**Background**

A toy brand that sells online wants a remote-control tyrannosaur for children from five years. It moves about the floor, opens and shuts its mouth, wags its tail, lights its eyes and roars. It travels fully assembled, and most returns of such toys come from broken tails, stripped drives and parts snapped in the post. This brief covers the robot without its handset.

**Goals**

- 100,000 a year, at a factory cost of at most US$ 9 each.
- At least 0.2 m/s on a hard floor, with turns on the spot.
- It obeys an infrared handset from any side at 3 m, and notices a hand 100 mm in front of its mouth.
- It knows when its clip-on collar is on. The collar's tongue, 10 mm wide and 2.5 mm thick, enters at the throat.
- If it rears up against furniture it comes back down by itself; if it falls over it stops.
- A child may scrub it over the floor, or hold its head or tail while it runs, without damage to toy or fingers.

**Constraints**

- It fits a carton of 340 × 130 × 190 mm inside, in any position of its mouth.
- At most 400 g with cells.
- 6 V from ordinary round cells that the family can replace; 4.8 W in use.
- Indoor use, on hard floors and short carpet.
- EN 71-1 and EN 62115: cells reached only with a tool, and the fastener of their cover stays with the cover.
- It survives drops from 0.9 m onto a hard floor.
- The maker is a plastics moulder with a hand assembly line. Its presses mould one material at a time, and the line wants a single size of screw for all plastic joints, the battery cover excepted.

## Design

## What the brief comes down to

At 362 g the toy weighs 3.55 N. Short carpet may resist with 15% of that, 0.53 N. The heavy loads come from the child: wheels turned by force, a held head or tail, falls. Each driven joint therefore needs something that yields before its gears do.

## Rolling instead of walking

Walking at 0.2 m/s with a 30 mm stride takes seven steps a second, and joints in every leg. I put one driven wheel in each foot, 89 mm apart, and steer by their difference in speed. A free roller 47 mm ahead carries the front.

The centre of mass should lie about 11 mm ahead of the axle (estimate, to be tested). Gravity then holds the nose down with 3.55 N × 11 mm = 39 mN m, while both drives together give 74 running and 220 at the current limit. A toy caught on a carpet edge will rear, so a free roller sits 14.5 mm behind each wheel's axle, 2 mm off the floor. It touches at about 8.5 degrees and lets the toy roll back down.

## Cells between the feet

Four cells in series give 6 V. AA cells would add about 46 g, making 408 g, and need 58 mm side by side. AAA cells need 42 mm and fit between the legs, which stand 47 mm apart. There they also keep the weight low.

## A drive that fits inside a leg

A brushed size 130 motor is the cheap choice: 12,500 rpm and 25 mm long. Four 3:1 spur stages give 81:1. Their centres, 12 mm apart, climb the leg. On a 38 mm wheel, 154 rpm is 0.31 m/s unloaded.

The motor lies across the thigh with its back in the trunk. Kept wholly within the leg, it would push gears and wheel out by 17 mm a side, and the toy would be over 140 mm wide instead of 116.

| Per wheel | mN m, rounded down |
|---|---|
| Needed on carpet: 0.53 N / 2 × 19 mm | 5 |
| Running: 0.7 × 81 × 2/3 | 37 |
| At the current limit: 2.1 × 81 × 2/3 | 110 |
| Clutch slips | about 150 (120 to 180) |

The hub turns freely on its axle, driven by two acetal beams whose noses sit in a notched ring. At 180 mN m the last gear's tooth carries 180 / 9 = 20 N, about 42 MPa at its root. The nylon pinion that drives it bears the same force on weaker teeth, so its root stress in moist nylon has still to be worked out, and the pair tested at that torque. If it falls short, the gears must be wider than their 2.4 mm. A 50 N push on the wheel, 6 mm outside the gearbox lid, bends the 2.5 mm steel axle to 50 × 6 / 1.53 = 196 MPa.

## One motor for mouth and tail

Two action motors would need two gearboxes and two drivers; one serves the cost aim. An N20 gearmotor at 100 rpm turns a crank with two eccentric sheaves.

- **Mouth:** a throw of 2.65 mm on a 14 mm lever lifts the skull 22 degrees.
- **Tail:** a throw of 2.5 mm on a 9.9 mm arm swings its root about 15 degrees each way. Three more links follow freely.

A rigid rod could press with 120 mN m / 2.65 mm = 45 N, and more near dead centre. Both rods are therefore bowed nylon strips, 1.7 mm thick, meant to give by their whole stroke. I estimate 40 mN m at a held skull and 10 at a held tail. That is 2.9 N and 1.0 N on the rods and about 10 mN m at the crank, against 30 rated. The motor's own bearings carry it.

The skull moves and the jaw stays fixed. A moving jaw would swing the hand sensor with every bite. The price is a six-core lead that flexes past the hinge.

## Where it sees, feels and speaks

- Infrared lamps and a receiver in the jaw look for the hand's echo, with ribs screening the receiver.
- The handset's receiver looks upward through a forehead cap that is black to the eye and clear to infrared. A touch spring shares the cap.
- A 12 × 3.2 mm window in the throat admits the collar's tongue to a small switch.
- A tilt switch on the main board reports a fall.
- The 28 mm speaker sits on a closed baffle behind three slots in the chest.

## Pieces, materials and processes

At 100,000 a year moulds pay, and the shells split down the middle so that they open sideways. Walls are mostly 1.8 mm. With single-material presses, tyres, pupils and hands are separate pieces.

| Pieces | Material | Process and what it asks |
|---|---|---|
| Trunk, skull, legs, arms, tail sleeves, gearbox lids, hubs, chest clamp, motor bracket | ABS | Injection moulded; 1 degree of draft, leaning edges where mould halves meet |
| Chest, jaw, hinge caps, switch knob | ABS | Moulded, sprayed silver, fits masked |
| Toes, spurs, pupils, battery box and door | ABS | Moulded in black |
| Forehead cap, mouth floor, shoulder rings, eye rings | PC | Moulded; light or infrared must pass cap, floor and eye rings |
| Pinions, middle gears, axle gears, clutches, crank, tail rocker, rollers | Acetal | Moulded; gates off rubbing faces |
| Two gears per leg, both rods | PA6 | Moulded; nylon runs against acetal |
| Hands; tail tip | TPE; PP | Moulded; they bend in a fall |
| Tyres | Natural rubber | Pressed, stretched over a bead |
| Cell contacts | Phosphor bronze | Stamped, nickel plated |
| Three boards | FR4 | Reflow soldered |

Motors, speaker, switches, pins, cell springs and O-rings are bought; the touch spring is coiled from spring steel and tinned. All 33 screws that cut into plastic are one 2.3 × 8 tapping screw.

## Current and leads

In use 4.8 W is 0.8 A. With everything starting, the draw is 2 × 0.6 + 0.5 + 0.26, about 2 A. The power switch is rated 3 A, and its leads and the cells' are thicker than the rest. Ten leads plug into the main board; only leads with like pins share a plug. Five cores run to the jaw and six to the head.

## Building and opening it

1. Load each leg with pins, gears, motor, clutch and wheel; screw it shut, then screw leg and arm to their trunk half from inside.
2. Fit speaker and switches to the chest, and contacts and roller to the battery box.
3. Lay action motor, rods, crank and main board in the left half. Plug all ten leads into the main board while the trunk is open; spare loops allow it, and the finished jaw hangs on its lead meanwhile.
4. Add chest and battery box, close the trunk and screw the box to both legs.
5. Close the skull over the neck, then fit jaw, hinge pin and caps.
6. Slide on the tail root, screw it, pin on the links, fit cells and test.

The family opens only the battery door. For a repair inside the trunk, jaw, skull and tail root come off and the box screws come out before its halves part.

## Against the brief

| Target | Verdict |
|---|---|
| Carton 340 × 130 × 190 mm | Met: about 304 × 116 × 172, mouth open |
| 400 g | Met: 362 g with cells |
| 6 V, 4.8 W | 6 V met: 4 × 1.5 nominal; 0.8 A budgeted, to be tested with the cells' sag at 2 A |
| 0.2 m/s, turns on the spot | 0.31 m/s unloaded; loaded speed and turns to be tested |
| Handset at 3 m, hand at 100 mm | To be tested |
| Lit eyes, roar | Light guides and speaker provided; brightness and loudness to be tested |
| Collar | Window clears the tongue by 2 mm in width and 0.7 in thickness; switching to be tested |
| Rearing and falling | Rollers and tilt switch provided; to be tested |
| Scrubbing, held head or tail | Clutches and bowed rods provided; to be tested |
| Drops from 0.9 m | To be tested |
| EN 71-1, EN 62115 | Door has one captive screw; full standards to be tested, also that the crank's small magnet stays shut in |
| One screw size | Met: 33 alike, door excepted |
| Hard floors and short carpet | Front fork and heel rollers clear a hard floor by only about 2 mm; carpet to be tested, and if the fork drags, it needs a larger roller and a higher edge |
| 100,000 a year | Moulds and dies are usual at this number; cavities, press hours and hand assembly time to be worked out |
| US$ 9 | Not costed; one action motor, brushed motors and moulded gears serve it, but parts and labour must be priced before release |

Trade-offs I accept:

- Turns are timed, not measured, so they vary with floor and cells.
- The front roller skids sideways in turns.
- Nothing is sealed against dust or water.

Still open:

- At a steady 0.8 A, AAA cells will not last long. The brief names no running time, so the buyer has to say what is enough.
- A 50 N push on the front roller may lift it about 2 mm (estimate, to be tested). The stress in its fork must be worked out before the mould is cut.

design.py (build123d, millimetres) builds the pieces and their assembly, and ends with product, the parts list, where each made piece names the folder of its shop programs. Its other words: bodies: what moves as one, the first standing still; joins: how the copies of a body hold; joints: a tree, each at 0 in the pose drawn; holds_by: the pair that keeps a setting, or hand, or load; stops: copies that meet at the end of a range; loops: pins that close a linkage; couples: gears, screws, belts and cables; rolls: how it runs on the floor; cables: drawn only; order: each copy with the way it comes from, and how far; show: about six seconds of the product at work; along: threaded on before the wire is fixed; yearly: how many are made in a year; spec: the ratings, loads, sizes and flows of such a product; drives: what moves each axis. Part 1 of 4:

FILE: design.py
"""Remote-control toy tyrannosaur: two driven wheels in the feet, a skull that bites and a tail that wags.

Pieces are drawn in side view: X toward the tail, Y the height over the floor, Z outward to the robot's left.
"""
import functools
import math
from bisect import bisect
from itertools import accumulate

from build123d import *


WALL = 1.8
DRAFT = 1  # degrees
SLOPE = math.tan(math.radians(DRAFT))
LEAN = math.tan(math.radians(3.5))  # of a window's edge, where the mould's halves shut on each other
CORNER_R = 0.6  # where walls meet on the inside
SIDE = Rot(90, 0, 0)  # stands the side view up on the floor
OVER = Rot(180, 0, 0)  # turns a copy over for the right side
UPRIGHT = Rot(-90, 0, 0)  # points Z up in the side view
FAR = 300

# Tapping screws 2.3 in moulded bosses
SCREW_D, SCREW_HEAD_D, SCREW_HEAD_H = 2.3, 4.4, 1.9
PILOT_D, CLEAR_D, BOSS_D, WELL_D = 1.8, 2.5, 4.8, 5
SEAT = 1.6  # plastic under a screw's head
RIB, LEAD_IN = 1.2, 0.3
PIN_D, PIN_TIGHT_D, PIN_FREE_D = 2, 1.97, 2.2
PIN_GRIP = 2.8
KNURL_H, KNURL_PITCH, KNURL_AT = 0.07, 0.5, (0.3, 1.9)  # the last is its stretch on a short pin
BOARD_T, MAIN_BOARD_T = 1.2, 1.6

# Bought: the wheel motors, size 130
DC_MOTOR_D = 20.1  # can diameter
DC_MOTOR_FLATS = [15.1]  # thickness over the can's flats; none if it is round
DC_MOTOR_BODY = 25  # length of the can and its end cap
DC_MOTOR_CAP = 5  # length of the end cap
DC_MOTOR_TABS = 3  # length of the terminals behind it
DC_MOTOR_SHAFT = 2  # shaft diameter, round
DC_MOTOR_SHAFT_L = 9  # shaft's end from the front
DC_MOTOR_KNURL = (2, 4.4)  # where the pinion sits, from the front
DC_MOTOR_BOSS = 6.1  # boss round the shaft, diameter
DC_MOTOR_BOSS_H = 1.6  # boss height
DC_MOTOR_SCREWS = []  # threads in the front from the middle, along x; none if it is clamped
DC_MOTOR_THREAD = 0  # their thread
DC_MOTOR_VENTS = []  # cooling windows in the can, height; none if closed

# Bought: the action motor, size N20
GEAR_MOTOR_MICRO_W = 12  # width
GEAR_MOTOR_MICRO_H = 10  # thickness over the flats
GEAR_MOTOR_MICRO_GEARS = 9  # gearbox length
GEAR_MOTOR_MICRO_CAN = 15  # motor length behind the gearbox
GEAR_MOTOR_MICRO_BACK = 27  # length behind the front, terminals or encoder included
GEAR_MOTOR_MICRO_SHAFT = 3  # shaft diameter
GEAR_MOTOR_MICRO_FLAT = 2.5  # shaft over its flat
GEAR_MOTOR_MICRO_SHAFT_L = 10  # shaft length from the front
GEAR_MOTOR_MICRO_BOSS = 4  # boss round the shaft, diameter
GEAR_MOTOR_MICRO_BOSS_H = 0.8  # boss height
GEAR_MOTOR_MICRO_APART = 9  # the two M1.6 threads, centre to centre
GEAR_MOTOR_MICRO_ENCODER = 0  # width of the encoder's board, 0 without

# Bought: the switch that senses the collar
TACT_SWITCH_W = 6  # body, both ways
TACT_SWITCH_H = 5  # height of the button's top over the board
TACT_SWITCH_HB = 3.5  # height of the body over the board
TACT_SWITCH_BUTTON = 3.5  # button diameter
TACT_SWITCH_RIM = 5  # height of the button's round part; below H if a square head for a cap stands on it
TACT_SWITCH_SQ = 0.0  # side of the square head, 0 if none
TACT_SWITCH_PX = 6.5  # terminals apart along x, middle of hole or pad
TACT_SWITCH_PY = 4.5  # terminals apart along y
TACT_SWITCH_LEG = 0.7  # terminal width
TACT_SWITCH_PIN = 3.5  # terminal length below the board's top, 0 for surface mount
TACT_SWITCH_SPAN = 7  # width over the terminals

# Bought: the loudspeaker
SPEAKER_D = 28  # outside diameter
SPEAKER_H = 5  # depth over all
SPEAKER_RIM = 2  # width of the gasket on the rim
SPEAKER_RIM_H = 0.6  # gasket thickness
SPEAKER_TRAY = 2.6  # basket depth, rim to floor
SPEAKER_FLOOR = 22  # diameter of the basket's floor
SPEAKER_CUP = 13.5  # magnet cup diameter
SPEAKER_VENT = 2.2  # vents in the floor

# Trunk and neck. Rows: x, low, high, half width, widest line, fullness above and below
TRUNK = [(-57, 67, 67, 0, 67, 2, 2), (-54.8, 58, 76, 8, 67, 2, 2), (-49, 49, 83, 14.3, 66, 2, 2.1), (-40, 42, 88, 18.7, 65, 2, 2.2), (-27, 38, 92, 21.8, 65, 2.1, 2.4),
         (-12, 37, 95.5, 23, 66, 2.3, 2.6), (5, 38, 96.5, 23, 68, 2.4, 2.6), (25, 43, 96.3, 23, 71, 2.4, 2.4), (42, 50, 95.6, 22.9, 74, 2.5, 2.2),
         (56, 56.5, 92.8, 21.2, 76.5, 2.4, 2.1), (66, 64.5, 86.8, 14.6, 77, 2.1, 2), (70.4, 77, 77, 0, 77, 2, 2)]
NECK_LEAN = 18
THROAT = (-63.9, 83.3)  # origin of the neck's rows, which run up along its lean
NECK = [(-22, 7, 48, 16, 30), (-10, 2.5, 57, 19.8, 32), (0, 2, 55.5, 20.5, 30), (7, 3.5, 50.3, 19.3, 28), (18, 2.5, 42.8, 17.8, 24), (28, 0.5, 37.3, 16.8, 19.5),
        (38, 1.5, 32.5, 16, 16.5), (45.5, 5.5, 25, 12, 15), (49, 15, 15, 0, 15)]
SHOULDER_BLADE = [(-39, 84, 84, 0, 84, 2.6, 2.6), (-36.5, 72, 95, 19, 84, 2.8, 2.6), (-28, 65, 101.5, 24.3, 84, 3, 2.6), (-18, 66, 100, 24, 84, 3, 2.6),
                  (-9.5, 73, 94, 19.5, 85, 2.8, 2.6), (-5.5, 85, 85, 0, 85, 2.6, 2.6)]
ZIGZAG = [(-95, 100.3), (-54, 113), (-48.1, 102.7), (-49.2, 100.5), (-45.6, 97.5), (-46.9, 88.6), (-40.4, 84.3), (-39.6, 70), (-17.8, 61.3), (-13.2, 52.8), (-16, 44),
          (-30, 32), (-95, 32)]
# Fins: base and ridge, each from front to rear as (x, y, half thickness)
BACK_FIN = ((-6, 94.6, 1.4), (29.5, 94.6, 3.8)), ((-5, 96.5, 1), (27, 106.3, 1.8))
NAPE_SPIKES = [(((-20.5, 104.5, 2), (-12.5, 98.8, 2.4)), ((-14, 104, 1), (-7, 102, 0.9))), (((-29, 112.5, 1.8), (-22.5, 107, 2.2)), ((-24, 111.5, 1), (-18, 109.3, 0.9))),
               (((-35, 118.5, 1.6), (-30.5, 114, 2)), ((-31.5, 118.3, 1), (-28, 116.5, 0.9)))]
# A tongue on the rump, given by x and half width, meets the first sleeve's wall just past the end of the wag, and its shelves when the tail is lifted or leant on
RUMP_STOP, RUMP_STOP_Y, RUMP_RIB_X = ((62, 8.5), (78, 2.2)), (84.3, 87.5), 56
TRUNK_SCREWS = [(-45, 108), (-4, 92.3), (52, 66)]
WELL_NOTCH_Z = 3.2  # from here the well on the back is open upward, where it would leave a feather edge
TRUNK_PEGS = [(-4, 43.3), (28, 52)]
PEG_D, PEG_FREE_D, PEG_L = 2.4, 2.55, 3  # pegs only locate
LEG_SCREWS = [(-4, 62), (32, 61)]  # from inside the trunk into the leg plates
LEG_Z, LEG_SEAT = 23.5, 3  # the legs' inner faces, and the plastic under those screws
MAIN_BOARD_X, MAIN_BOARD_Y, MAIN_BOARD_W = (-30, 20), 50, 30
MAIN_BOARD_RIBS = (-8, 11)
SOCKETS = {"collar": (-27.55, -11, 90), "jaw": (-26.8, -3.6, 90), "switch": (10, 0, 90), "speaker": (-26.8, 11.3, 90), "head": (-19.7, -12, 0), "action": (-11.8, -12, 0),
           "home": (-13, 11.3, 180), "left": (-3, -11.3, 0), "right": (-3, 11.3, 180), "cells": (16, 0, 90)}  # x, y and turn on the main board
HEAD_SOCKET, JAW_SOCKET = (7.5, 0, 90), (0, 3, 180)  # likewise on the two small boards
PLUG_H, PLUG_PITCH, LEAD_D, CORE_D = 4.2, 1.25, 0.8, 0.6
POWER_LEAD_D = 1.2  # 24 AWG leads for the cells and the switch
# Plugs of the two-core leads, as pitch and ways: JST PH, JST ZH and Molex PicoBlade. Only leads with like pins have like plugs; a middle way stays empty
PLUGS = {"cells": (2, 2), "switch": (2, 3), "left": (1.5, 3), "right": (1.5, 3), "action": (PLUG_PITCH, 2), "speaker": (PLUG_PITCH, 3), "collar": (1.5, 2), "home": (1.5, 2)}
WIRE_NOTCHES = [(19.1, 24.9, 38.1, 48.9, 2.5), (-79.8, -69.2, 115.2, 119.1, 5)]  # in the seam: for the cells' leads, and for the jaw's with its tongue
NECK_OPENING = [(-66, 140), (-59.5, 129.5), (-55, 121.8), (-47, 121.8), (-35, 135)]  # for the skull's lever and leads

# Chest: three overlapping plates over the belly, in the neck's rows
PLATES = [(-19, 1.4, 19.6, 32), (-17.2, -1, 21.3, 32), (-1.6, 0.7, 20.4, 30), (0, -0.2, 21, 30), (9.4, 2.3, 19.6, 28), (10.8, 3.7, 18.7, 28),
          (34, 0.3, 16.6, 19)]  # up, front, half width, widest line
CHEST_ROOM = [(-24, 9, 48, 14, 32), (-17, 2.6, 58, 18.6, 32), (-9.5, 1.7, 58, 19, 32), (-1, 2.7, 54, 18.4, 30), (10, 5.7, 48, 16.8, 27), (22, 3.4, 39, 15.6, 23),
              (36, 2.3, 33, 14.5, 18)]
CHEST_AT = Pos(*THROAT) * Rot(0, 0, 90 + NECK_LEAN) * Rot(90, 0, 0)  # X up the neck, Y to the left, Z rearward
SWITCH_X, SWITCH_Z, SWITCH_TRAVEL, SWITCH_PIN_Y = -6, 15.6, 4, 4.7
SWITCH_SIZE = (6.9, 12.7, 8)
KNOB_D = 4.4
GRILLE_X, GRILLE_PITCH, GRILLE_W = -11.8, 2.3, 1.1
WINDOW_X = 14  # the collar's tongue goes through this window and presses a switch
BELLY_X, BELLY_STEP = -34.5, 0.6  # the belly's upper plate laps over the lower
SPEAKER_X, SPEAKER_Z, BAFFLE_D = -24, 11.5, 26  # its gasket sits on a closed wall, so that the cone sounds through the grille alone
CLAMP_Z, CLAMP_SCREW_Y = SPEAKER_Z + SPEAKER_H + 0.2, 11
CLAMP_SCREWS = [(SWITCH_X, CLAMP_SCREW_Y), (SWITCH_X, -CLAMP_SCREW_Y), (6, 0)]
CLAMP_ARM_W, CLAMP_RIB_H = 10, 3.4  # the arm that stands behind the collar's switch
CLAMP_WING_X, CLAMP_WING_Z, CLAMP_WING_Y = -16, 24, 15.7
REED_D, REED_L = 2.2, 14
COLLAR_SWITCH_Z = 10.7

# Skull, drawn shut, about its hinge. Two halves meet in a seam down the middle
HINGE = (-63.5, 123)
GAPE = 22  # degrees that the skull lifts
HINGE_PIN_D, HINGE_PIN_L, HINGE_BORE_D, HINGE_KNURL_L, NECK_HUB_Z = 3, 65, 3.2, 4, 16.4
SPIGOT_D, SPIGOT_L, SKULL_HUB_D = 5.3, 1.8, 8  # the skull closes over a spigot on each side of the neck, which lines it up for the pin
SKULL = [(-53, 5, 5, 0, 5, 3, 2), (-51.3, -12, 21, 8, 2, 3.4, 2), (-48.6, -17, 27.5, 15, -2, 3.8, 2), (-43.5, -20, 30.6, 21, -4, 4.2, 2),
         (-35, -22, 31.3, 25.6, -5, 4.2, 2),
         (-22, -22, 31.3, 29.4, -5, 3.5, 3), (-10, -21, 33, 30, -4, 2.7, 3), (2, -17, 37.5, 28.6, 0, 2.4, 2), (13, -11, 37.7, 25.4, 10, 2.3, 2),
         (23, -2, 32.5, 17, 15, 2.2, 2),
         (29.3, 17, 17, 0, 17, 2, 2)]
LIP = [(-60, -3.4), (-45, -1.8), (-19.3, -2.2), (-15.6, -8.2), (-14.2, -8.2), (-9.6, -3.4), (-9.6, -2.2), (9, -2.2), (19, 3.5), (40, 18.5), (40, -40), (-60, -40)]
TOOTH_BEVEL = [(-5, 27.9), (-8.4, 28.7), (-8.4, 20), (-5, 20)]  # y and z: the cheek teeth pass outside the jaw's rim, and this leads them past it
FANG = [(-0.5, (-49.9, 10.1), (-45.1, 18.7)), (-5.5, (-48.9, 11.2), (-45.2, 17.7)), (-11.6, (-46.6, 14.3), (-45.9, 15.6))]  # height, and (x, z) of both edges
FANG_T = 1.5  # fangs, tusks and the tail's tip end blunt, so that they fill
NOSE_RIDGE = [((-45.2, 4, 17), (-45, 4, 19), (-42.6, 4, 19.9)), ((-46.8, 13.5, 15.2), (-47.5, 13.5, 18), (-43.6, 13, 20)),
              ((-47.3, 21, 13.4), (-48.5, 21.5, 17.4), (-41.6, 19.3, 20.3)),
              ((-45, 25.8, 12.8), (-46.8, 30, 16.8), (-39.6, 23, 20.6)), ((-41, 28.6, 12.8), (-42.3, 35.5, 16.8), (-37, 24.6, 21)),
              ((-35, 29.2, 13.2), (-35, 35.5, 17), (-33, 25.3, 21.2)),
              ((-27, 29.1, 13.7), (-26.7, 32.3, 17.8), (-27, 25, 21)), ((-21, 28.2, 14), (-21, 28.9, 18.1), (-21, 24.2, 21)),
              ((-15, 27.6, 14), (-15, 27.2, 18.2), (-15, 23.4, 21))]  # inner foot, crest and outer foot
RIDGE_POCKET = [(4, [(-44, 14), (-47.5, 21), (-46, 25.6), (-42.5, 28), (-37, 28.8), (-27, 28.8), (-27, 20)]),
                (17.6, [(-43, 15), (-45.2, 21), (-44.2, 25), (-41.8, 27.4), (-37, 28.4), (-28, 28.4), (-28, 21)])]  # cores the ridge's root
RIDGE_FACET = Plane(origin=(-35, 31.8, 19.4), z_dir=(-0.09, 0.03, 1))  # the flat on each ridge's outer flank
NOSTRIL, NOSTRIL_R, NOSTRIL_FLOOR = (-34.8, 17.2), 8.2, 22.1
BROW = [(-12.5, 14, 29.5, 23, 20, 2.6, 2), (-10, 12, 34.4, 26, 20.5, 2.8, 2), (-6, 10, 38.6, 27.7, 21, 3, 2), (0, 10, 40.2, 28, 22, 3.3, 2), (7, 11, 39, 27, 23, 3.2, 2),
        (14, 15, 35, 23, 24, 3, 2), (19.5, 26, 26, 0, 26, 3, 2)]
BROW_EDGE = [(-8.2, 19), (-9.9, 26), (-10.7, 32), (-10.9, 44), (24, 44), (24, 8), (-4, 8)]
EYE_SOCKET = [(-8, 19.4), (-7, 24), (-5.6, 30), (-1.5, 33.3), (4, 33.5), (10.5, 31), (14.5, 26.5), (16.5, 19), (14, 7), (-8.5, 7)]
SOCKET_CORNERS = [0, 7, 8, 9]
EYEBALL, EYEBALL_R, EYEBALL_Z = (3.6, 25.6), 13, 27.2
EYE, EYE_SIZE, PUPIL_SIZE = (0.2, EYEBALL[1]), (6, 7.1), (4.6, 5.6)
EYE_SEAT, PUPIL_SEAT, EYE_TILT = 23.4, 24.6, 19  # their heights at the eye's middle; they face forward
EYE_LEDGE, GUIDE_WALL = 0.55, 1.3
GUIDE_TIP, GUIDE_TIP_Z = (3.2, 1.8), 14.4  # the light guide's tip, beside the lamps
HORN = ((6.5, 36.6, 3.6), (21.5, 32.2, 3.2)), ((8, 47.7, 2), (11.3, 47.5, 2))
CAP = [(-15.5, 26, 26, 0, 26, 2.6, 2), (-12.3, 20, 34.3, 14, 26, 2.6, 2), (-6, 18, 39.5, 18, 26, 2.6, 2), (1, 18, 41.2, 19, 26, 2.6, 2), (8, 20, 39.4, 17, 26, 2.6, 2),
       (15, 26, 26, 0, 26, 2.6, 2)]
CAP_WINDOW = [(-10.6, 10.6), (-12.3, 0), (-10.6, -10.6), (4.6, -10.6), (6.2, 0), (4.6, 10.6)]  # x and z
CAP_CORNERS = [0, 2, 3, 5]
HEAD_BOARD_X, HEAD_BOARD_Y, HEAD_BOARD_W = (-10.4, 12), 26.6, 28
HEAD_BOARD_RIBS = (-6.6, 9)
TOP_RECEIVER_X, TOP_RECEIVER = -5.2, (5, 7, 8.5)  # Vishay Minicast, its legs bent so that it looks up: width, length, height over the board
CAP_FOOT_Y = HEAD_BOARD_Y + BOARD_T
TOUCH_SPRING_X, TOUCH_SPRING_D, TOUCH_SPRING_WIRE, TOUCH_SPRING_L, TOUCH_SPRING_FREE = 1, 6, 0.4, 10.4, 12
SKULL_SCREWS = [NOSTRIL, (18.5, 17)]
SKULL_PEG = (-20, 23.5)
HUB_RECESS_D, HUB_RECESS_Z = 20.4, 24.4
LEVER_R, LEVER_ANGLE = 14, 15  # the pin that the jaw rod pulls, with the mouth open
SKULL_LEVER = (LEVER_R * math.cos(math.radians(LEVER_ANGLE + GAPE)), LEVER_R * math.sin(math.radians(LEVER_ANGLE + GAPE)))
HINGE_CAP_D, HINGE_CAP_Z = 19.4, (27.8, 35.8)

# Jaw, fixed to the neck
JAW = [(-117.9, 132, 132, 0, 132, 2, 3), (-117, 116, 148, 7.5, 132, 2, 3), (-115.3, 109.3, 154, 14, 132, 2, 3.4), (-111.8, 105, 158, 21.2, 132, 2, 3.7),
       (-104, 101.7, 160, 27.3, 132, 2, 4.1),
       (-92, 100.3, 160, 28.5, 132, 2, 4.3), (-78, 101.7, 160, 27.7, 132, 2, 4.4), (-55, 108, 156, 27.6, 132, 2, 4.4)]
JAW_RIM_Y, CHIN_Y, CHIN_X = 119.5, 114.5, -112.3
JAW_SIDE = [(-125, CHIN_Y), (CHIN_X, CHIN_Y), (-111, 121), (-109, 126.5), (-106.8, 130.7), (-105.3, 130.7), (-101.3, JAW_RIM_Y), (-70.3, JAW_RIM_Y), (-69.2, 125.2),
            (-61.6, 125.2), (-62.4, 112),
            (-64, 108.5), (-68, 95), (-125, 95)]
JAW_CORNERS = [0, 1, *range(4, 14)]  # the curve between is the tusk's front
CHIN, CHIN_STEP = [(CHIN_X, 115.5), (-111.2, 111.7), (-108.6, 108), (-102.5, 103.8), (-94, 99.8), (-94, 95), (-125, 95), (-125, 115.5)], 0.4  # set back from the tusks' line
JAW_WINDOW = (-120, -113, CHIN_Y - 1.4, 120, -1.8, 1.8, 0)  # lower half of the infrared window
EAR_D = 12.6
FLOOR_T, FLOOR_TONGUE_T, FLOOR_END_X = 1.5, 2.2, -77
FLOOR_PLAN = [(-125, -30), (-73, -30), (-73, -14.5), (FLOOR_END_X, -6), (FLOOR_END_X, 6), (-73, 14.5), (-73, 30), (-125, 30)]  # x and z
CHIN_BAND = [(-110.8, 17.5), (-114, 11), (-115.5, 0), (-114, -11), (-110.8, -17.5)]  # its inner face
FANG_POCKET = (-109.7, 13.8)
FLOOR_SCREWS = [(-98, s * 11) for s in (-1, 1)]  # x and z
FLOOR_BOSS_Y = 108
FLOOR_PILOT_D = 2  # wider than in ABS, because PC cracks round a tight screw
RECEIVER = (6.8, 3, 3.2)  # the body of the infrared receiver, Vishay Heimdall
SHROUD = [(-117, 100), (-108.3, 100), (-108.6, 117.7), (-114.3, 117.7), (-114.4, 114.4), (-117, 114.4)]  # two ribs screen it from its lamps
SHROUD_T = 1
SHROUD_Z = RECEIVER[0] / 2 + 0.5 + SHROUD_T / 2
KEY_RIB_X, KEY_RIB_Z, KEY_Y = (-84, -75), 3.6, JAW_RIM_Y - 0.3 - FLOOR_TONGUE_T  # two ribs stand under the floor's tongue, which keys the jaw to the neck
JAW_BOARD_X, JAW_BOARD_Y, JAW_BOARD_W = -107, (107, 117.4), 24

# Legs: outlines near the trunk and at the outside, and the spheres that crown them
THIGH = [(12, [(15, 43), (-5, 44.3), (-12.7, 50.3), (-15.5, 60), (-14, 74), (-7.5, 85), (9, 88.7), (26, 86), (38.5, 76), (41.5, 62), (34.5, 48.5)]),
         (50, [(14, 45.3), (-1.5, 45.8), (-10, 52.5), (-13.4, 64), (-11.4, 74), (-5.7, 81.5), (11, 85.3), (27.3, 81), (37.3, 70.3), (38, 58), (30.5, 47.7)])]
THIGH_CROWN = (8, 67), 48, 62
THIGH_ROUND, FOOT_ROUND = 4, 2.5
FOOT = [(12, [(-22.6, 10.5), (-22.6, 35.2), (8, 57.5), (27.8, 54.8), (28, 44.2), (30.2, 33.3), (36.4, 26.6), (36.4, 12), (10, 10)]),
        (56, [(-20.8, 12.3), (-21, 26), (9.5, 56.5), (26.4, 52.8), (26.6, 43.3), (28.6, 32.4), (35, 24.5), (35, 14), (10, 11.3)])]
FOOT_CORNERS = [0, 1, 2, 3, 6, 7]
FOOT_CROWN = (-14, 26), 54.5, 170
SHIN_BEVEL = Plane(origin=(13.5, 56, 49.6), z_dir=(-0.44, 0.53, 0.72))
HIP, HIP_SIZE, HIP_Z = (6.3, 68.7), (9, 10.8), 49.4
HIP_SLOTS = [[(-0.8, 66.4), (2, 71.6), (8.2, 76.7), (8.6, 76.1), (3.4, 71), (0.9, 66.9)], [(1, 61.4), (4.3, 68), (12, 74.2), (12.4, 73.6), (5.9, 67.2), (2.9, 61.9)],
             [(5.9, 59.8), (8.4, 64.6), (13.2, 69.9), (13.7, 69.4), (9.8, 64), (7.7, 60.3)]]
KNEE, KNEE_D, KNEE_Z = (15.4, 46.7), 7.4, 52.2
PLATE_Z = LEG_Z + WALL
SHELL_SCREWS = [(-4.5, 72), (31.5, 70), (23.6, 31)]
SHELL_SEAT_Z = LEG_Z + 2.2  # their heads lie below the plate's face
FOOT_Z = 39.2  # middle of toes and spur
SPINE = 2.6
CLAW_BEVEL = (0.16, 0.1)  # the facet under each flank, as shares of the claw's height and half width
# Claws: x, bottom, top, half width, middle
MIDDLE_TOE = [(-54.7, 13.6, 15.2, 1.45, 0), (-52.5, 14, 19.7, 2.2, 0), (-48, 14.7, 25, 3.7, 0), (-41, 15.1, 29.7, 5.3, 0), (-32, 14.2, 32.5, 6.4, 0),
              (-22.6, 12.4, 32.5, 6.7, 0)]
SIDE_TOE = [(-48.6, 11.3, 12.9, 1.45, 16.4), (-46.8, 11.8, 17, 2.1, 16.1), (-43, 12.6, 22, 3.2, 15.5), (-37, 13.2, 26.3, 4.4, 14.6), (-30, 13, 29, 5, 13.6),
            (-22.6, 12.4, 30.2, 5, 12.6)]
TOE_ROOT = [(-15, 12.3), (-15, 27), (-9.5, 29.6), (-6.5, 27), (-2, 31.6), (2, 31.6), (6.5, 27), (9.5, 29.6), (15, 27), (15, 12.3)]  # z and y
SPUR = [(36.3, 11, 30.7, 5.5, 0), (40, 11.2, 30.6, 5.3, 0), (45, 12.6, 29.3, 4.6, 0), (49.5, 15.7, 26.6, 3.5, 0), (52.6, 18.2, 23.4, 2.2, 0), (54.3, 19.3, 20.8, 1.45, 0)]
TONGUE_Y, TONGUE_T = 14.9, 2.6  # toes and spur slide into slots in the foot on hooked tongues
TOE_TONGUE_W, SPUR_TONGUE_W = 19, 8
TONGUE_SLOTS = [(-26, -17, TOE_TONGUE_W, 0.6 * SLOPE), (31, 39, SPUR_TONGUE_W, 1.3 * SLOPE)]  # from x to x, the tongue's width, and draft
TOE_ROOT_X, TOE_LIP, SPUR_LIP, LIP_T = -22.3, (-18.9, 25.5), (33.3, 23.5), 1.6  # x of each lip's face and its top
TOE_RIBS, SPUR_RIBS = ((13.5, 24.5), (18.6, 24.6)), ((13.9, 23.3), (18.6, 22.6))  # heights of the ribs that pinch them, outside and inside the foot
RIB_PINCH = 0.03

# Wheel drive: 130 motor and four spur stages of 10 to 30 teeth, 81 to 1
AXLE = (4, 19)
WHEEL_D, WHEEL_Z, TYRE_T = 38, (41.8, 47.5), 2.3
TYRE_STRETCH = 0.4  # a side
SOLE_OPENING = 19.8  # each way from the axle, at its outer end: 1 clear of the stretched tyre
AXLE_D, AXLE_L, AXLE_Z, AXLE_BORE_D, AXLE_KNURLS = 2.5, 25, 24.5, 2.7, [(2, 6), (14.8, 17.6)]
HUB_BORE_D, HUB_BOSS_Z = 2.6, (42.5, 50.4)  # the hub is free on the axle, between its clutch and a pad in the leg
# Slip clutch: two beams set their noses in a notched ring on the hub, and let go at 0.15 N m, above the motor's peak and below what the teeth bear
CLUTCH_R, CLUTCH_NOTCHES, CLUTCH_BITE, CLUTCH_GAP = 7.4, 12, 0.5, 0.25
CLUTCH_BEAM_L, CLUTCH_BEAM_T, CLUTCH_BAR = 21.6, 1, 2
CLUTCH_Z, SPOKE_Z, SLEEVE_Z = (42.1, 45.1), (41.1, 42.3), 39
GUARD, GUARD_R, SOLE_Y = (-3.4, 23.9), 20.1, (11.2, 12.5)  # the round guard under each leg plate; the sole before and behind the gearbox
HEEL, HEEL_Z, HEEL_BOSS_D = (18.5, 7), 29, 5  # a free roller behind each wheel carries the robot when it rears, so that it rolls back down
PIN_HEAD_D, PIN_HEAD_H, HEEL_PIN_L = 4, 0.8, 10
MODULE, SMALL_TEETH, LARGE_TEETH, SHIFT, BACKLASH = 0.6, 10, 30, 0.3, 0.1
GEAR_GAP = MODULE * (SMALL_TEETH + LARGE_TEETH) / 2
GEAR_T, GEAR_STEP, GEAR_Z = 2.4, 2.8, 26
GEAR_LINE = 78  # from the axle up to the motor
GEARS_AT = Pos(*AXLE) * Rot(0, 0, GEAR_LINE)
MOTOR_X, MOTOR_Z = 4 * GEAR_GAP, 32.5
MOTOR_D, MOTOR_FLATS, MOTOR_L = DC_MOTOR_D, DC_MOTOR_FLATS[0], DC_MOTOR_BODY
LID_Z, LID_T, CASE_W = 37.3, 1.4, 20.4
LID_SCREWS = [(2, -12.5), (2, 12.5), (62.5, 0)]
GEAR_PIN_L, GEAR_PIN_Z = 14, (23.6, 23.6, 24.6)
LID_PIN_D, LID_SLOT_L = PIN_D + 0.05, 0.3  # the first pin locates the lid; the others sit in slots, so much longer than wide
LID_WINDOW_D = 5.4  # clears the motor's shaft, and the gate on its pinion

# Arms
SHOULDER = (-32.3, 95.3)
ARM_SWING = 30  # each way, set by hand
STOP_W, STOP_H, RING_KEYS = 2.4, 1.6, (90, 270)  # the two lugs that end it, and the ring's two pegs
RING_D, RING_TOP_D, RING_Z, RING_TOP_Z, RING_KEY_R = 24.6, 20.4, 17.2, 31, 6.5
ARM_HUB_D, ARM_HUB_Z = 12.4, (29, 38)
FRICTION_CORD = 1.5  # an O-ring over the stem is squeezed by a fifth and holds the arm where it is set
STEM_D, STEM_END_Z = 6, RING_Z - WALL - 0.8 * FRICTION_CORD
FOREARM_BAND = 0.5, 37.3  # height of the raised spine, and its outer edge
UPPER_ARM = [(-38.6, 92), (-31.3, 91), (-33.2, 74), (-44.2, 77)]
UPPER_ARM_Z = (33.5, 34.3, 37.8)
FOREARM = [(-73.2, 76, 76, 0, 76, 2, 2), (-71, 69, 81.3, 4.4, 75, 2.2, 2), (-62, 62, 85.6, 6.6, 73, 2.5, 2), (-50, 58, 83.6, 7, 70, 2.4, 2),
           (-38, 62, 77.6, 5.2, 70, 2.1, 2),
           (-30.5, 67.8, 73.2, 2.5, 70.5, 2, 2), (-28, 70.5, 70.5, 0, 70.5, 2, 2)]
FOREARM_Z, FOREARM_INSIDE_Z = 34.5, 31
FOREARM_EDGE = [(-76, 76), (-49.7, 64), (-26, 69.3), (-26, 50), (-76, 50)]
CUFF = [(-77, 79.2), (-47, 65.6), (-47, 55), (-77, 55)]  # a band along the forearm's lower edge, as high as the spine
FOREARM_HOLLOW = [(-70.6, 68), (-70.6, 77), (-66, 81.3), (-59, 83), (-50, 81), (-40, 76.3), (-32.5, 70.5), (-39, 60), (-56, 58)]
HAND = [(-70, 73), (-73.8, 73.6), (-74.3, 72.2), (-76.4, 71), (-74.9, 69.6), (-75.3, 64.5), (-73.4, 56), (-70, 49.8), (-67.3, 49.8), (-66.3, 63.5), (-64.3, 63.7),
        (-62.5, 59.5),
        (-55, 55.2), (-52.8, 57), (-58.3, 64.8), (-56.3, 66.8), (-57.5, 74.5), (-63, 77.6), (-68.6, 76.8)]
HAND_FACETS = [(4, [(-73.5, 73.2), (-75, 64.5), (-73.1, 56.1), (-69.8, 50.2), (-67.7, 50.2), (-66.6, 63.8), (-62, 68.6)],
                [(-71.3, 72), (-71.3, 66), (-70.5, 60), (-69.4, 55.5), (-69, 55.5), (-68.3, 64.4), (-65.5, 69.6)]),
               (3.2, [(-66.5, 70.2), (-64.1, 64.1), (-62.2, 59.8), (-55, 55.6), (-53.3, 57), (-58.7, 64.7), (-57.6, 66.7)],
                [(-65, 69), (-63, 65), (-61.3, 62), (-57, 58.3), (-56.7, 58.6), (-60.4, 64.2), (-60.2, 67.1)])]  # claw and thumb: half thickness, foot and top
HAND_Z = 36.3
HAND_PEGS = [(-66, 74.2), (-60.6, 72.6)]
STAKE_D, STAKE_TOP_D, STAKE_H, STAKE_L = 4.8, 3, 1.2, 3.8  # their heads, and the length that is melted down to them

# Action drive: a geared motor whose crank works the skull and the tail by two rods
CRANK = (-20, 77)
ACTION_W, ACTION_H, ACTION_L = GEAR_MOTOR_MICRO_W, GEAR_MOTOR_MICRO_H, GEAR_MOTOR_MICRO_GEARS + GEAR_MOTOR_MICRO_CAN
ACTION_Z = -7
ACTION_BACK_Z = ACTION_Z + ACTION_L
BRACKET_SCREWS = [(CRANK[0] + 4.6, CRANK[1] + s * 12.7) for s in (-1, 1)]
BRACKET_WALL, BEAD_D, BEAD_X = 1.3, 4, 3.6  # round beads hold the gearbox off the bracket's rounded corners
ROD_T, SHEAVE_D, CRANK_HUB_D, CRANK_GRIP = 2.4, 12.4, 5.6, 2.5
CRANK_CUP_D, CRANK_CUP_Z = CRANK_HUB_D + 0.6, 18.3  # the floor of the cup over the crank's hub, which turns clear in it: the motor's own bearings carry the crank
BOW_T, BOW_W, BOW_R = 1.7, 4.4, 7  # each rod is a bow that gives by its whole stroke, so that a hand can hold skull or tail, and the bite stays soft
BOW_FROM, BOW_TO, BOW_Z, JAW_ROD_SKEW = 14, 8, 10, 4
TAIL_ROD_Z, JAW_ROD_Z = ACTION_Z - 2.9, ACTION_Z - 6.6  # their middles
CRANK_END_Z = JAW_ROD_Z - ROD_T / 2 - 0.1
JAW_THROW, TAIL_THROW = 2.65, 2.5
MAGNET_D, MAGNET_H, MAGNET_R = 3, 2, 5.6
HOME_REED = (CRANK[0] + 1, CRANK[1] - 7, -17)  # it closes with the mouth open; the controller runs on half a turn to rest with it shut

# Tail: three sleeves and a tip, each swinging about an upright pin
TAIL_PIVOTS = (42, 80, 107.4, 137)
TAIL_WAG, TAIL_SWING = 15, 15  # degrees each way: the root is driven, the rest swing after it
TAIL_WALL = 1.4
SLEEVES = [[(38, 54, 99.4, 22.6, 77), (55, 58, 99.1, 20.4, 79), (68, 64.5, 98.7, 17.2, 81.5), (80, 73.5, 97.8, 13.6, 86), (88.5, 80, 95.3, 9.8, 87.7),
            (93, 88, 88, 0, 88)],
           [(74, 67, 100.8, 17.3, 85), (88, 75.4, 100.4, 13.8, 88.4), (99, 81.8, 100.1, 11, 91.2), (107.4, 86.4, 99.6, 8.8, 93), (113, 89.7, 97.6, 6, 93.6),
            (115.7, 93.6, 93.6, 0, 93.6)],
           [(102, 81, 102.6, 12, 92.5), (115, 86.4, 102.2, 9.3, 94.5), (127, 90.8, 101.9, 7, 96.5), (137, 94, 101.1, 4.6, 97.5), (141.3, 97.5, 97.5, 0, 97.5)],
           [(132, 89.8, 104, 7.4, 97.2), (140, 92.2, 103.4, 6, 98), (148, 94.6, 102.3, 4.2, 98.4), (165, 96.6, 101.1, 2.5, 98.8), (184, 98.1, 100.2, 1.1, 99.1),
            (186, 99.1, 99.1, 0, 99.1)]]
TIP_ROOM = [*SLEEVES[3][:3], (155, 95.8, 101.5, 3.2, 98.6), (158.5, 98.7, 98.7, 0, 98.7)]
FINGER_ENDS, FINGER_D = (102.6, 123.6, 145.1), 2.4  # a finger on each nose meets the next sleeve's wall and ends its swing
FINGER_WEBS, FINGER_WEB_T = (5, 4, 2.6), 2  # half width of the web at its root
NOSE_TOPS = (98.9, 100.7, 101.7)  # the pad that carries the next sleeve
MOUTHS = [[(44.4, 104), (44.4, 98), (58, 91), (68.9, 82.2), (68.4, 50)], [(77, 104), (80, 98.5), (88.5, 88), (80, 73), (77, 66)],
          [(104.5, 105), (107.4, 100), (113.5, 93.5), (107.4, 85.5), (104.5, 80)], [(134.5, 106), (137, 101.5), (140.5, 97.7), (137, 93.3), (134.5, 88)]]
BEAD_H, BEAD_W = 0.7, 1.8
TAIL_FINS = [(((54, 98.4, 1.8), (69, 97.8, 2.2)), ((64, 104.1, 1.3), (68, 103.7, 1.3))), (((85.5, 99.8, 1.5), (94.5, 99.6, 1.9)), ((91, 104.7, 1.1), (94, 104.3, 1.1))),
             (((118.5, 101.6, 1.2), (128.5, 101.2, 1.6)), ((124.5, 105, 1), (127.5, 104.6, 1)))]
LUG_SPANS = [(68.6, 101.4), (81.6, 103.2), (89.9, 104.5)]  # the lower lugs stand out so that the slides clear them
LUG_RING_D, LUG_RING_H = 4.4, 0.7
TAIL_PIN_L, TAIL_KNURL = (33, 22, 15), (0.3, 2.6)  # each pin goes through both lugs, and its knurl fills the upper one
EYE_LUG_R = 4.5
ROOT_LUG_Y, ROOT_SEAT_Y, ROOT_RIM_Y = (96.2, 97.2), 98.4, 100  # the groove for the rocker's flats, the screw's seat and the lug's top
SHELF_X, SHELF_T, SHELF_GAPS = 71.5, 2, (0.4, 1)  # below and above the rump's tongue, so that the tail wags clear of it
ROCKER_D, ROCKER_FOOT_D, ROCKER_KEY, ROCKER_BALL_D = 5.2, 3.6, 3.5, 4
ROCKER_FOOT_Y, ROCKER_Y, ROCKER_NECK_Y = 80, 85.5, 92.2

# Battery box for four AAA cells (IEC LR03, 10.5 x 44.5) between the feet, with the roller's fork
BOX_X, BOX_Y, BOX_HALF, BOX_WALL = (-21.3, 32.3), (21.2, 35.6), 23.2, 1.6
BOX_LUGS = [(-17.5, -13), (21.5, 27)]
TIE_SCREW, TIE_Y = (21, 18.6), (37.5, 44.3)  # x and z of the screws that tie both legs to the box, and the height of their bosses
DOOR_T, DOOR_SCREW_X, DOOR_TAB_Z = 1.6, 35.5, 13
DOOR_SCREW_D, DOOR_SCREW_L, DOOR_WAIST_D, DOOR_WAIST_L, DOOR_HOLE_D = 2.5, 6, 1.8, 2.4, 2.7
RETAINER = (2, 5, 0.5)  # the screw is turned through this washer once, and then stays in the door
# The heat-set insert is drawn at the size of the hole that its table gives, thread + 1; its knurls, which melt into the wall, are left off
INSERT_D, INSERT_KNURL_D, INSERT_L, INSERT_SUNK = DOOR_SCREW_D + 1, 3.9, 4, 0.7
CELL_PITCH, CELL_Y, CELL_L = 10.7, 28.4, 44.3
ROLLER, ROLLER_D, ROLLER_W, ROLLER_PIN_L = (-43, 5), 10, 5, 10
ROLLER_GROOVE, ROLLER_GROOVE_H = (1.7, 3.8), 0.5  # radii and depth of the groove in each side, in which the gate lies
FORK = [(-20.5, 35.4), (-22, 35.4), (-46.3, 6.2), (-46.2, 3.6), (-44.3, 1.7), (-41.7, 1.7), (-29, 16.4), (-21.4, 22.8), (-20.5, 22.8)]  # its cheeks rise to the box's roof
FLANGE, FLANGE_Y = [(-20.8, 20.6), (-24.6, 20.6), (-31.6, 4)], (22.8, 24.8)  # x and z: it spreads the fork's pull to the box's sides
FORK_SLOT = [(-20, FLANGE_Y[0]), (-30.2, FLANGE_Y[0]), (-39.7, 11.4), (-50, 11.4), (-50, -1), (-20, -1)]
CONTACT_GAP = 0.25  # from the bay's end, for its draft
CONTACT_T, CONTACT_H, CONTACT_W = 0.3, 10.8, 9
BARB_H, BARB_Y = 0.45, (1, 2.6)  # these bite into the slot, so that the plates stay in with the door off
# A stiff tongue meets each plus pole. It lies below the ribs, which therefore keep a reversed cell off it. A conical coil takes up cells from 43.5 to 44.5 long;
# its tip lies within the 4.3 that IEC 60086 grants the minus pole.
SPRING_TONGUE_W, TONGUE_L, TONGUE_ROOT, TONGUE_BEND, TONGUE_R, TONGUE_K, LANCE_W = 3, 2.4, 3.1, 22, 0.6, 0.43, 0.6
TONGUE_STRAIGHT = TONGUE_L - math.radians(TONGUE_BEND) * (TONGUE_R + TONGUE_K * CONTACT_T)
TONGUE_H = CONTACT_T + TONGUE_R * (1 - math.cos(math.radians(TONGUE_BEND))) + TONGUE_STRAIGHT * math.sin(math.radians(TONGUE_BEND))
CELL_SPRING_D, CELL_SPRING_TIP_D, CELL_SPRING_WIRE, CELL_SPRING_FREE = 6.5, 3.5, 0.5, 7
CELL_SPRING_L = round(BOX_X[1] - BOX_X[0] - 2 * (BOX_WALL + CONTACT_GAP) - CONTACT_T - TONGUE_H - CELL_L, 2)
TAG_W, TAG_L, TAG_HOLE_D = 3, 5.5, 1.2
TAG_HOLE_Y = CONTACT_H + TAG_L - 1.5


def glide(rows, count):
    """Rows at even steps on smooth curves through the given ones; an end row without width closes round."""
    steps = [math.hypot(b[0] - a[0], max(abs(v - u) for u, v in zip(a[1:4], b[1:4]))) ** 0.8 for a, b in zip(rows, rows[1:])]
    rates = [[(v - u) / h for u, v in zip(a, b)] for a, b, h in zip(rows, rows[1:], steps)]
    slopes = [[(p * k + q * h) / (h + k) if p * q > 0 else 0 for p, q in zip(a, b)] for a, b, h, k in zip(rates, rates[1:], steps, steps[1:])]
    ends = [[0, *(1.15 * v for v in rates[k][1:4]), 0, 0, 0] if rows[k][3] == 0 else rates[k] for k in (0, -1)]
    slopes, run, out = [ends[0], *slopes, ends[1]], [0, *accumulate(steps)], []
    first, last = 0.12 * steps[0] * (rows[0][3] == 0), run[-1] - 0.12 * steps[-1] * (rows[-1][3] == 0)
    for i in range(count):
        s = first + (last - first) * i / (count - 1)
        k = min(bisect(run, s), len(steps)) - 1
        t, h = (s - run[k]) / steps[k], steps[k]
        out.append([(1 + 2 * t) * (1 - t) ** 2 * a + t * (1 - t) ** 2 * h * p + t * t * (3 - 2 * t) * b + t * t * (t - 1) * h * q
                    for a, b, p, q in zip(rows[k], rows[k + 1], slopes[k], slopes[k + 1])])
    return out


def body(rows, wall=0.0, spare=0.0, count=16, around=24, flare=0.0, place=lambda x, y: (x, y)):
    """A smooth solid along X through rows (x, low, high, half width, height of the widest line, fullness above, fullness below).
    Fullness 2 is an ellipse. wall gives the room inside; spare sets its middle behind Z = 0, so that the half before it has draft;
    flare gives its flanks draft from the widest line."""
    rows = [(*r[:3], r[3] + spare * (r[3] > 0), *r[4:], *((r[1] + r[2]) / 2, 2, 2)[len(r) - 4:]) for r in rows]
    grid = []
    for x, low, high, half, widest, above, below in glide(rows, count):
        ring = []
        for k in range(around):
            c, s = -math.cos(2 * math.pi * k / around), math.sin(2 * math.pi * k / around)
            n, rise = (above, high - widest) if s > 0 else (below, widest - low)
            r = (abs(c) ** n + abs(s) ** n) ** (-1 / n)
            ring.append(Vector(x, widest + rise * r * s, half * r * c * (1 - flare * abs(rise * r * s)) - spare))
        grid.append(ring)
    if wall:
        inward = lambda i, k: (grid[min(i + 1, count - 1)][k] - grid[max(i - 1, 0)][k]).cross(grid[i][(k + 1) % around] - grid[i][k - 1]).normalized()
        grid = [[p + inward(i, k) * wall for k, p in enumerate(ring)] for i, ring in enumerate(grid)]
        for i in (0, -1):
            x = sum(p.X for p in grid[i]) / around
            grid[i] = [Vector(x, p.Y, p.Z) for p in grid[i]]
    rings = [[(*place(p.X, p.Y), p.Z) for p in ring] for ring in grid]
    return Solid.make_loft([Wire([Edge.make_spline(ring, periodic=True, parameters=list(range(around + 1)))]) for ring in rings])


def inset(points, by):
    """The outline moved inward."""
    turn = math.copysign(1, sum(a[0] * b[1] - a[1] * b[0] for a, b in zip(points, [*points[1:], points[0]])))
    out = []
    for a, b, c in zip([points[-1], *points[:-1]], points, [*points[1:], points[0]]):
        u, v = (Vector(b) - Vector(a)).normalized(), (Vector(c) - Vector(b)).normalized()
        out.append(tuple(Vector(b) + Vector(-u.Y - v.Y, u.X + v.X) * (turn * by / (1 + u.dot(v))))[:2])
    return out


def outline(points, z=0.0, corners=None):
    """A closed wire at height z: a polygon, or splines from corner to corner (by their numbers; none: one smooth curve)."""
    at = [Vector(x, y, z) for x, y in points]
    if corners is None:
        return Wire.make_polygon(at)
    if not corners:
        return Wire([Edge.make_spline(at, periodic=True, parameters=list(range(len(at) + 1)))])
    runs = [(at + at)[a:b + 1] for a, b in zip(corners, [*corners[1:], corners[0] + len(at)])]
    return Wire([Edge.make_line(*run) if len(run) == 2 else Edge.make_spline(run, parameters=list(range(len(run)))) for run in runs])


def prism(points, z0, z1, slope=SLOPE, corners=None):
    """The outline at z0, drawn to z1 with draft."""
    return Solid.make_loft([outline(points, z0, corners), outline(inset(points, slope * abs(z1 - z0)), z1, corners)], ruled=True)


def block(x0, x1, y0, y1, z0, z1, slope=SLOPE):
    """A box that narrows from z0 to z1."""
    if not slope:
        return Solid.make_box(abs(x1 - x0), abs(y1 - y0), abs(z1 - z0), Plane((min(x0, x1), min(y0, y1), min(z0, z1))))
    return prism([(x0, y0), (x1, y0), (x1, y1), (x0, y1)], z0, z1, slope)

def post(at, d, z0, z1, slope=SLOPE):
    """A boss or a core pin, d across at z0, that narrows toward z1."""
    base, length = Plane((*at, z0), x_dir=(0.6, 0.8, 0), z_dir=(0, 0, z1 - z0)), abs(z1 - z0)
    return Solid.make_cone(d / 2, d / 2 - slope * length, length, base) if slope else Solid.make_cylinder(d / 2, length, base)


def oval(at, a, b, z, turn=0):
    return Wire([Edge.make_ellipse(a, b).rotate(Axis.Z, turn).translate((*at, z))])


def ball(at, top, r):
    """A sphere whose crown lies at height top."""
    return Solid.make_sphere(r, Plane((*at, top - r), x_dir=(0, 0, -1), z_dir=(0, 1, 0)))


def polar(at, r, angle):
    return at[0] + r * math.cos(math.radians(angle)), at[1] + r * math.sin(math.radians(angle))


def claw_crease(row):
    """The height at which a claw's section is widest."""
    return row[1] + CLAW_BEVEL[0] * (row[2] - row[1])


def talon(rows, wall=0.0):
    """A claw along X through rows (x, bottom, top, half width, middle): a flat spine between flanks that spread downward and turn under in a facet.
    wall gives the hollow under it."""
    sections, middle = [], (rows[0][0] + rows[-1][0]) / 2
    for x, low, high, half, mid in rows:
        crease = claw_crease((x, low, high)) if not wall else low
        low, high, half, spine = low - wall, high - 1.4 * wall, half - 0.95 * wall, max(SPINE / 2 - wall, 0.6)
        at = lambda y, z: Vector(x + math.copysign(SLOPE, middle - x) * (y - crease), y, mid + z)
        flank = [(crease, half), (low + 0.6 * (high - low), spine + 0.65 * (half - spine)), (high, spine)]
        left, right = [Edge.make_spline([at(y, s * z) for y, z in flank[::s]], parameters=[0, 1, 2]) for s in (1, -1)]
        under = [right @ 1, *[at(low, s * half * (1.03 if wall else 1 - CLAW_BEVEL[1])) for s in (-1, 1)], left @ 0]
        sections.append(Wire([left, Edge.make_line(left @ 1, right @ 0), right, *[Edge.make_line(a, b) for a, b in zip(under, under[1:])]]))
    return Solid.make_loft(sections)


def blade(base, ridge):
    """A fin on the seam from its base (x0, y0, half), (x1, y1, half) to its ridge, given likewise."""
    return Solid.make_loft([Wire.make_polygon([(*a[:2], -a[2]), (*b[:2], -b[2]), b, a]) for a, b in (base, ridge)], ruled=True)


def rod(at, d, z0, z1):
    return post(at, d, z0, z1, 0)


def pillar(at, d, face, root):
    """A boss that is d across at its face and grows toward its root in the wall."""
    return post(at, d, face, root, -SLOPE)


def pilot(at, mouth, floor, d=PILOT_D):
    """A cored hole for a tapping screw."""
    return post(at, d + 0.04, mouth, floor, 0.6 * SLOPE)


def pin_seat(at, d, mouth, floor):
    """A cored hole that grips a steel pin at its floor and widens toward a lead-in at its mouth."""
    way = math.copysign(1, mouth - floor)
    grip = floor + way * PIN_GRIP
    r = d / 2 + 0.7 * SLOPE * abs(mouth - grip)
    return Pos(*at) * turned([(0, floor), (d / 2, floor), (d / 2, grip), (r, mouth - way * LEAD_IN), (r + LEAD_IN, mouth), (0, mouth)])


def nosed(d, z0, z1, lead=LEAD_IN):
    """A spigot with a lead-in at z1."""
    return turned([(0, z0), (d / 2, z0), (d / 2, z1 - math.copysign(lead, z1 - z0)), (d / 2 - lead, z1), (0, z1)])


def slab(z0, z1):
    return block(-FAR, FAR, -FAR, FAR, z0, z1, 0)


def level_edges(shape, z):
    """The edges that lie level at height z."""
    return [edge for edge in shape.edges() if all(abs((edge @ t).Z - z) < 1e-4 for t in (0, 0.4, 1))]


def rounded_at(solid, z, r=CORNER_R):
    """A pocket with a radius round its floor at height z."""
    return solid.solid().fillet(r, level_edges(solid, z))


def notched_rib(at, turn, gap, face, floor, root):
    """A rib whose notch, gap wide and reaching from its face to floor, takes the edge of a board."""
    rib = block(-RIB / 2, RIB / 2, -gap / 2 - 1.6, gap / 2 + 1.6, face, root, -SLOPE) - block(-2, 2, -gap / 2, gap / 2, face - (floor - face), floor, 0)
    return Pos(*at) * Rot(0, 0, turn) * rib


def stadium(length, width, z0, z1, slope=SLOPE):
    """A slot shape along X, from a centre at the origin to one at length, that narrows from z0 to z1."""
    def rim(r, z):
        a, b, c, d = (0, -r, z), (length, -r, z), (length, r, z), (0, r, z)
        return Wire([Edge.make_line(a, b), Edge.make_three_point_arc(b, (length + r, 0, z), c), Edge.make_line(c, d), Edge.make_three_point_arc(d, (-r, 0, z), a)])
    return Solid.make_loft([rim(width / 2, z0), rim(width / 2 - slope * abs(z1 - z0), z1)], ruled=True)


def turned(profile):
    """A solid of revolution about Z from its profile (radius, z)."""
    with BuildPart() as part:
        with BuildSketch(Plane.XZ):
            with BuildLine():
                Polyline(*profile, close=True)
            make_face()
        revolve(axis=Axis.Z)
    return part.part.solid()


def other_hand(piece):
    with BuildPart() as mirrored:
        add(mirror(piece, Plane.XY, mode=Mode.PRIVATE))
    return mirrored.part


def on_neck(up, back):
    return polar(polar(THROAT, up, 90 + NECK_LEAN), back, NECK_LEAN)


@functools.cache
def torso(wall=0.0):
    """Trunk, neck and shoulder blade, as the left half has them."""
    return body(TRUNK, wall, 1.5, 22), body(NECK, wall, 1.5, place=on_neck), body(SHOULDER_BLADE, wall, 2, 14)


def along_y(x, z, solid):
    """A solid made about Z, stood upright at x."""
    return Pos(x, 0, z) * UPRIGHT * solid


def wedge(root, tip, y0, y1):
    """A flat tongue on the middle plane, from its root to its tip, each given as (x, half width)."""
    return upright_prism([root, tip, (tip[0], -tip[1]), (root[0], -root[1])], y0, y1, 0)


@functools.cache
def trunk_shell():
    """What both halves of the trunk share: the skin, and the room with its common ribs and bosses."""
    wing, x = on_neck(CLAMP_WING_X, CLAMP_WING_Z + SEAT / 2), TAIL_PIVOTS[0]
    with BuildPart() as skin:
        for form in torso():
            add(form)
        add([blade(*fin) for fin in (BACK_FIN, *NAPE_SPIKES)])
        add(block(RUMP_STOP[0][0], RUMP_STOP[1][0], *RUMP_STOP_Y, -1, 12) & wedge(*RUMP_STOP, RUMP_STOP_Y[0] - 1, RUMP_STOP_Y[1] + 1))
        add([pillar(HINGE, 7, NECK_HUB_Z, 5), Pos(*HINGE) * nosed(SPIGOT_D, NECK_HUB_Z, NECK_HUB_Z + SPIGOT_L), *[pillar(at, 7, LEG_Z, 15) for at in LEG_SCREWS]])
    with BuildPart() as room:
        for form in torso(WALL):
            add(form)
        add(pillar(SHOULDER, RING_D + 3.4, RING_Z - WALL, 30), mode=Mode.SUBTRACT)
        add([pillar(HINGE, 6, 9, 20), *[pillar(at, WELL_D + 2, LEG_Z - LEG_SEAT - 0.4, 30) for at in LEG_SCREWS]], mode=Mode.SUBTRACT)
        add([notched_rib((at, MAIN_BOARD_Y + MAIN_BOARD_T / 2), 0, MAIN_BOARD_T + 0.2, MAIN_BOARD_W / 2 - 3, MAIN_BOARD_W / 2 - 0.9, 30) for at in MAIN_BOARD_RIBS],
            mode=Mode.SUBTRACT)
        add(notched_rib(wing, NECK_LEAN + 90, SEAT + 0.15, CLAMP_WING_Y - 1.8, CLAMP_WING_Y + 0.1, 30), mode=Mode.SUBTRACT)
        add(block(RUMP_RIB_X, 75, RUMP_STOP_Y[0] + 0.7, RUMP_STOP_Y[1] - 0.7, -2, 30, -0.6 * SLOPE), mode=Mode.SUBTRACT)  # ties the tongue to the rump's flanks
        add([block(x - 5, x + 5, ROCKER_NECK_Y + 0.25, 100, -2, 30, -SLOPE), block(x - 4, x + 4, ROCKER_FOOT_Y - 1.5, ROCKER_FOOT_Y - 0.1, -2, 30, -SLOPE)],
            mode=Mode.SUBTRACT)  # the tail rocker's two bearings
    return skin.part, room.part


def trunk_openings():
    return [pillar(SHOULDER, RING_D + 0.3, RING_Z, 40), prism(inset(NECK_OPENING, 0.3), -1, 30, -LEAN),
            GEARS_AT * Pos(MOTOR_X) * flatted(MOTOR_D + 3.8, MOTOR_FLATS + 3.8, LEG_Z + 0.2, 14, -LEAN),
            *[block(*notch, half_width, -1, -LEAN) for *notch, half_width in WIRE_NOTCHES],
            *[along_y(TAIL_PIVOTS[0], 0, rod((0, 0), d + 0.25, y0, y1)) & block(0, FAR, 0, 99, -5, 5, LEAN)
              for d, y0, y1 in ((ROCKER_D, ROCKER_NECK_Y - 1, 100), (ROCKER_FOOT_D, ROCKER_FOOT_Y - 3, ROCKER_FOOT_Y + 1))]]


def trunk_half(inside, holes):
    skin, common_room = trunk_shell()
    with BuildPart() as room:
        add(common_room)
        add(inside, mode=Mode.SUBTRACT)
    with BuildPart() as half:
        add(skin)
        add(room.part, mode=Mode.SUBTRACT)
        add(slab(-FAR, 0), mode=Mode.SUBTRACT)
        add(prism(ZIGZAG, -1, 40, 0), mode=Mode.SUBTRACT)
        add(trunk_openings(), mode=Mode.SUBTRACT)
        add([pillar(HINGE, HINGE_BORE_D, NECK_HUB_Z + SPIGOT_L, 3), rod(SHOULDER, STEM_D + 0.3, 5, 30),
             *[rod(polar(SHOULDER, RING_KEY_R, a), PEG_FREE_D, 5, 30) for a in RING_KEYS]], mode=Mode.SUBTRACT)
        add([hole for at in LEG_SCREWS for hole in (pillar(at, WELL_D, LEG_Z - LEG_SEAT, 10), rod(at, CLEAR_D, 11, 30))], mode=Mode.SUBTRACT)
        add(holes, mode=Mode.SUBTRACT)
    return half.part


def make_trunk_left():
    """Takes the screws, the action motor and its bracket."""
    x, y = CRANK
    cradle = [notched_rib(CRANK, 0, ACTION_H + 0.15, ACTION_BACK_Z - 5, ACTION_BACK_Z + 0.05, 30) - block(x - 2, x + 2, y - 3, y + 3, 0, ACTION_BACK_Z + 1.3, 0)]
    bosses = [*[pillar(at, BOSS_D - 0.2, -1, 30) for at in (*TRUNK_SCREWS, *BRACKET_SCREWS)], *[pillar(at, BOSS_D - 0.4, -1, 30) for at in TRUNK_PEGS]]
    pilots = [pilot(at, -0.5, 8.5) for at in (*TRUNK_SCREWS, *BRACKET_SCREWS)]
    return trunk_half(cradle + bosses, pilots + [peg_socket(at) for at in TRUNK_PEGS])


def make_trunk_right():
    """Has the screw wells, the pegs, the seat of the home switch, a cup that keeps the crank on its shaft and shuts its magnet in, and a rib that keeps the tail rod on its ball."""
    notch_at = Pos(*TRUNK_SCREWS[1]) * Rot(0, 0, 90)
    bosses = [*[pillar(at, WELL_D + 2.4, -1, 30) for at in TRUNK_SCREWS], *[pillar(at, BOSS_D - 0.6, -1, 30) for at in TRUNK_PEGS],
              pillar(CRANK, CRANK_HUB_D + 5, -CRANK_END_Z + 0.2, 30), notch_at * stadium(5, WELL_D + 2.8, -1, 30, -SLOPE),
              Pos(TAIL_PIVOTS[0] - 5.5, ROCKER_Y) * stadium(11, RIB + 0.3, ROCKER_BALL_D / 2 - TAIL_ROD_Z + 0.1, 30, -SLOPE),
              *[notched_rib((HOME_REED[0] + s * 4, HOME_REED[1]), 0, REED_D + 0.1, -HOME_REED[2] - 1, -HOME_REED[2] + REED_D / 2, 30) for s in (-1, 1)]]
    holes = [*[pillar(at, WELL_D, SEAT, 30) for at in TRUNK_SCREWS], *[rod(at, CLEAR_D, -1, SEAT + 1) for at in TRUNK_SCREWS], pillar(CRANK, CRANK_CUP_D, CRANK_CUP_Z, 10),
             notch_at * stadium(5, WELL_D + 0.2, WELL_NOTCH_Z, 30, -SLOPE)]
    with BuildPart() as half:
        add(trunk_half(bosses, holes))
        add([peg(at, 0, -PEG_L) for at in TRUNK_PEGS])
    return other_hand(half.part)


def peg_socket(at):
    """Straight where the peg sits, with a lead-in at the seam; below that it is cored with draft."""
    r = PEG_FREE_D / 2
    return Pos(*at) * turned([(0, 0), (r + 0.2, 0), (r, 0.2), (r, PEG_L), (r - 0.2, PEG_L + 4), (0, PEG_L + 4)])


def peg(at, root, tip):
    """A locating peg with a lead-in."""
    way = math.copysign(1, tip - root)
    return Pos(*at) * turned([(0, root - way * 0.5), (PEG_D / 2, root - way * 0.5), (PEG_D / 2, tip - way * 0.4), (PEG_D / 2 - 0.35, tip), (0, tip)])
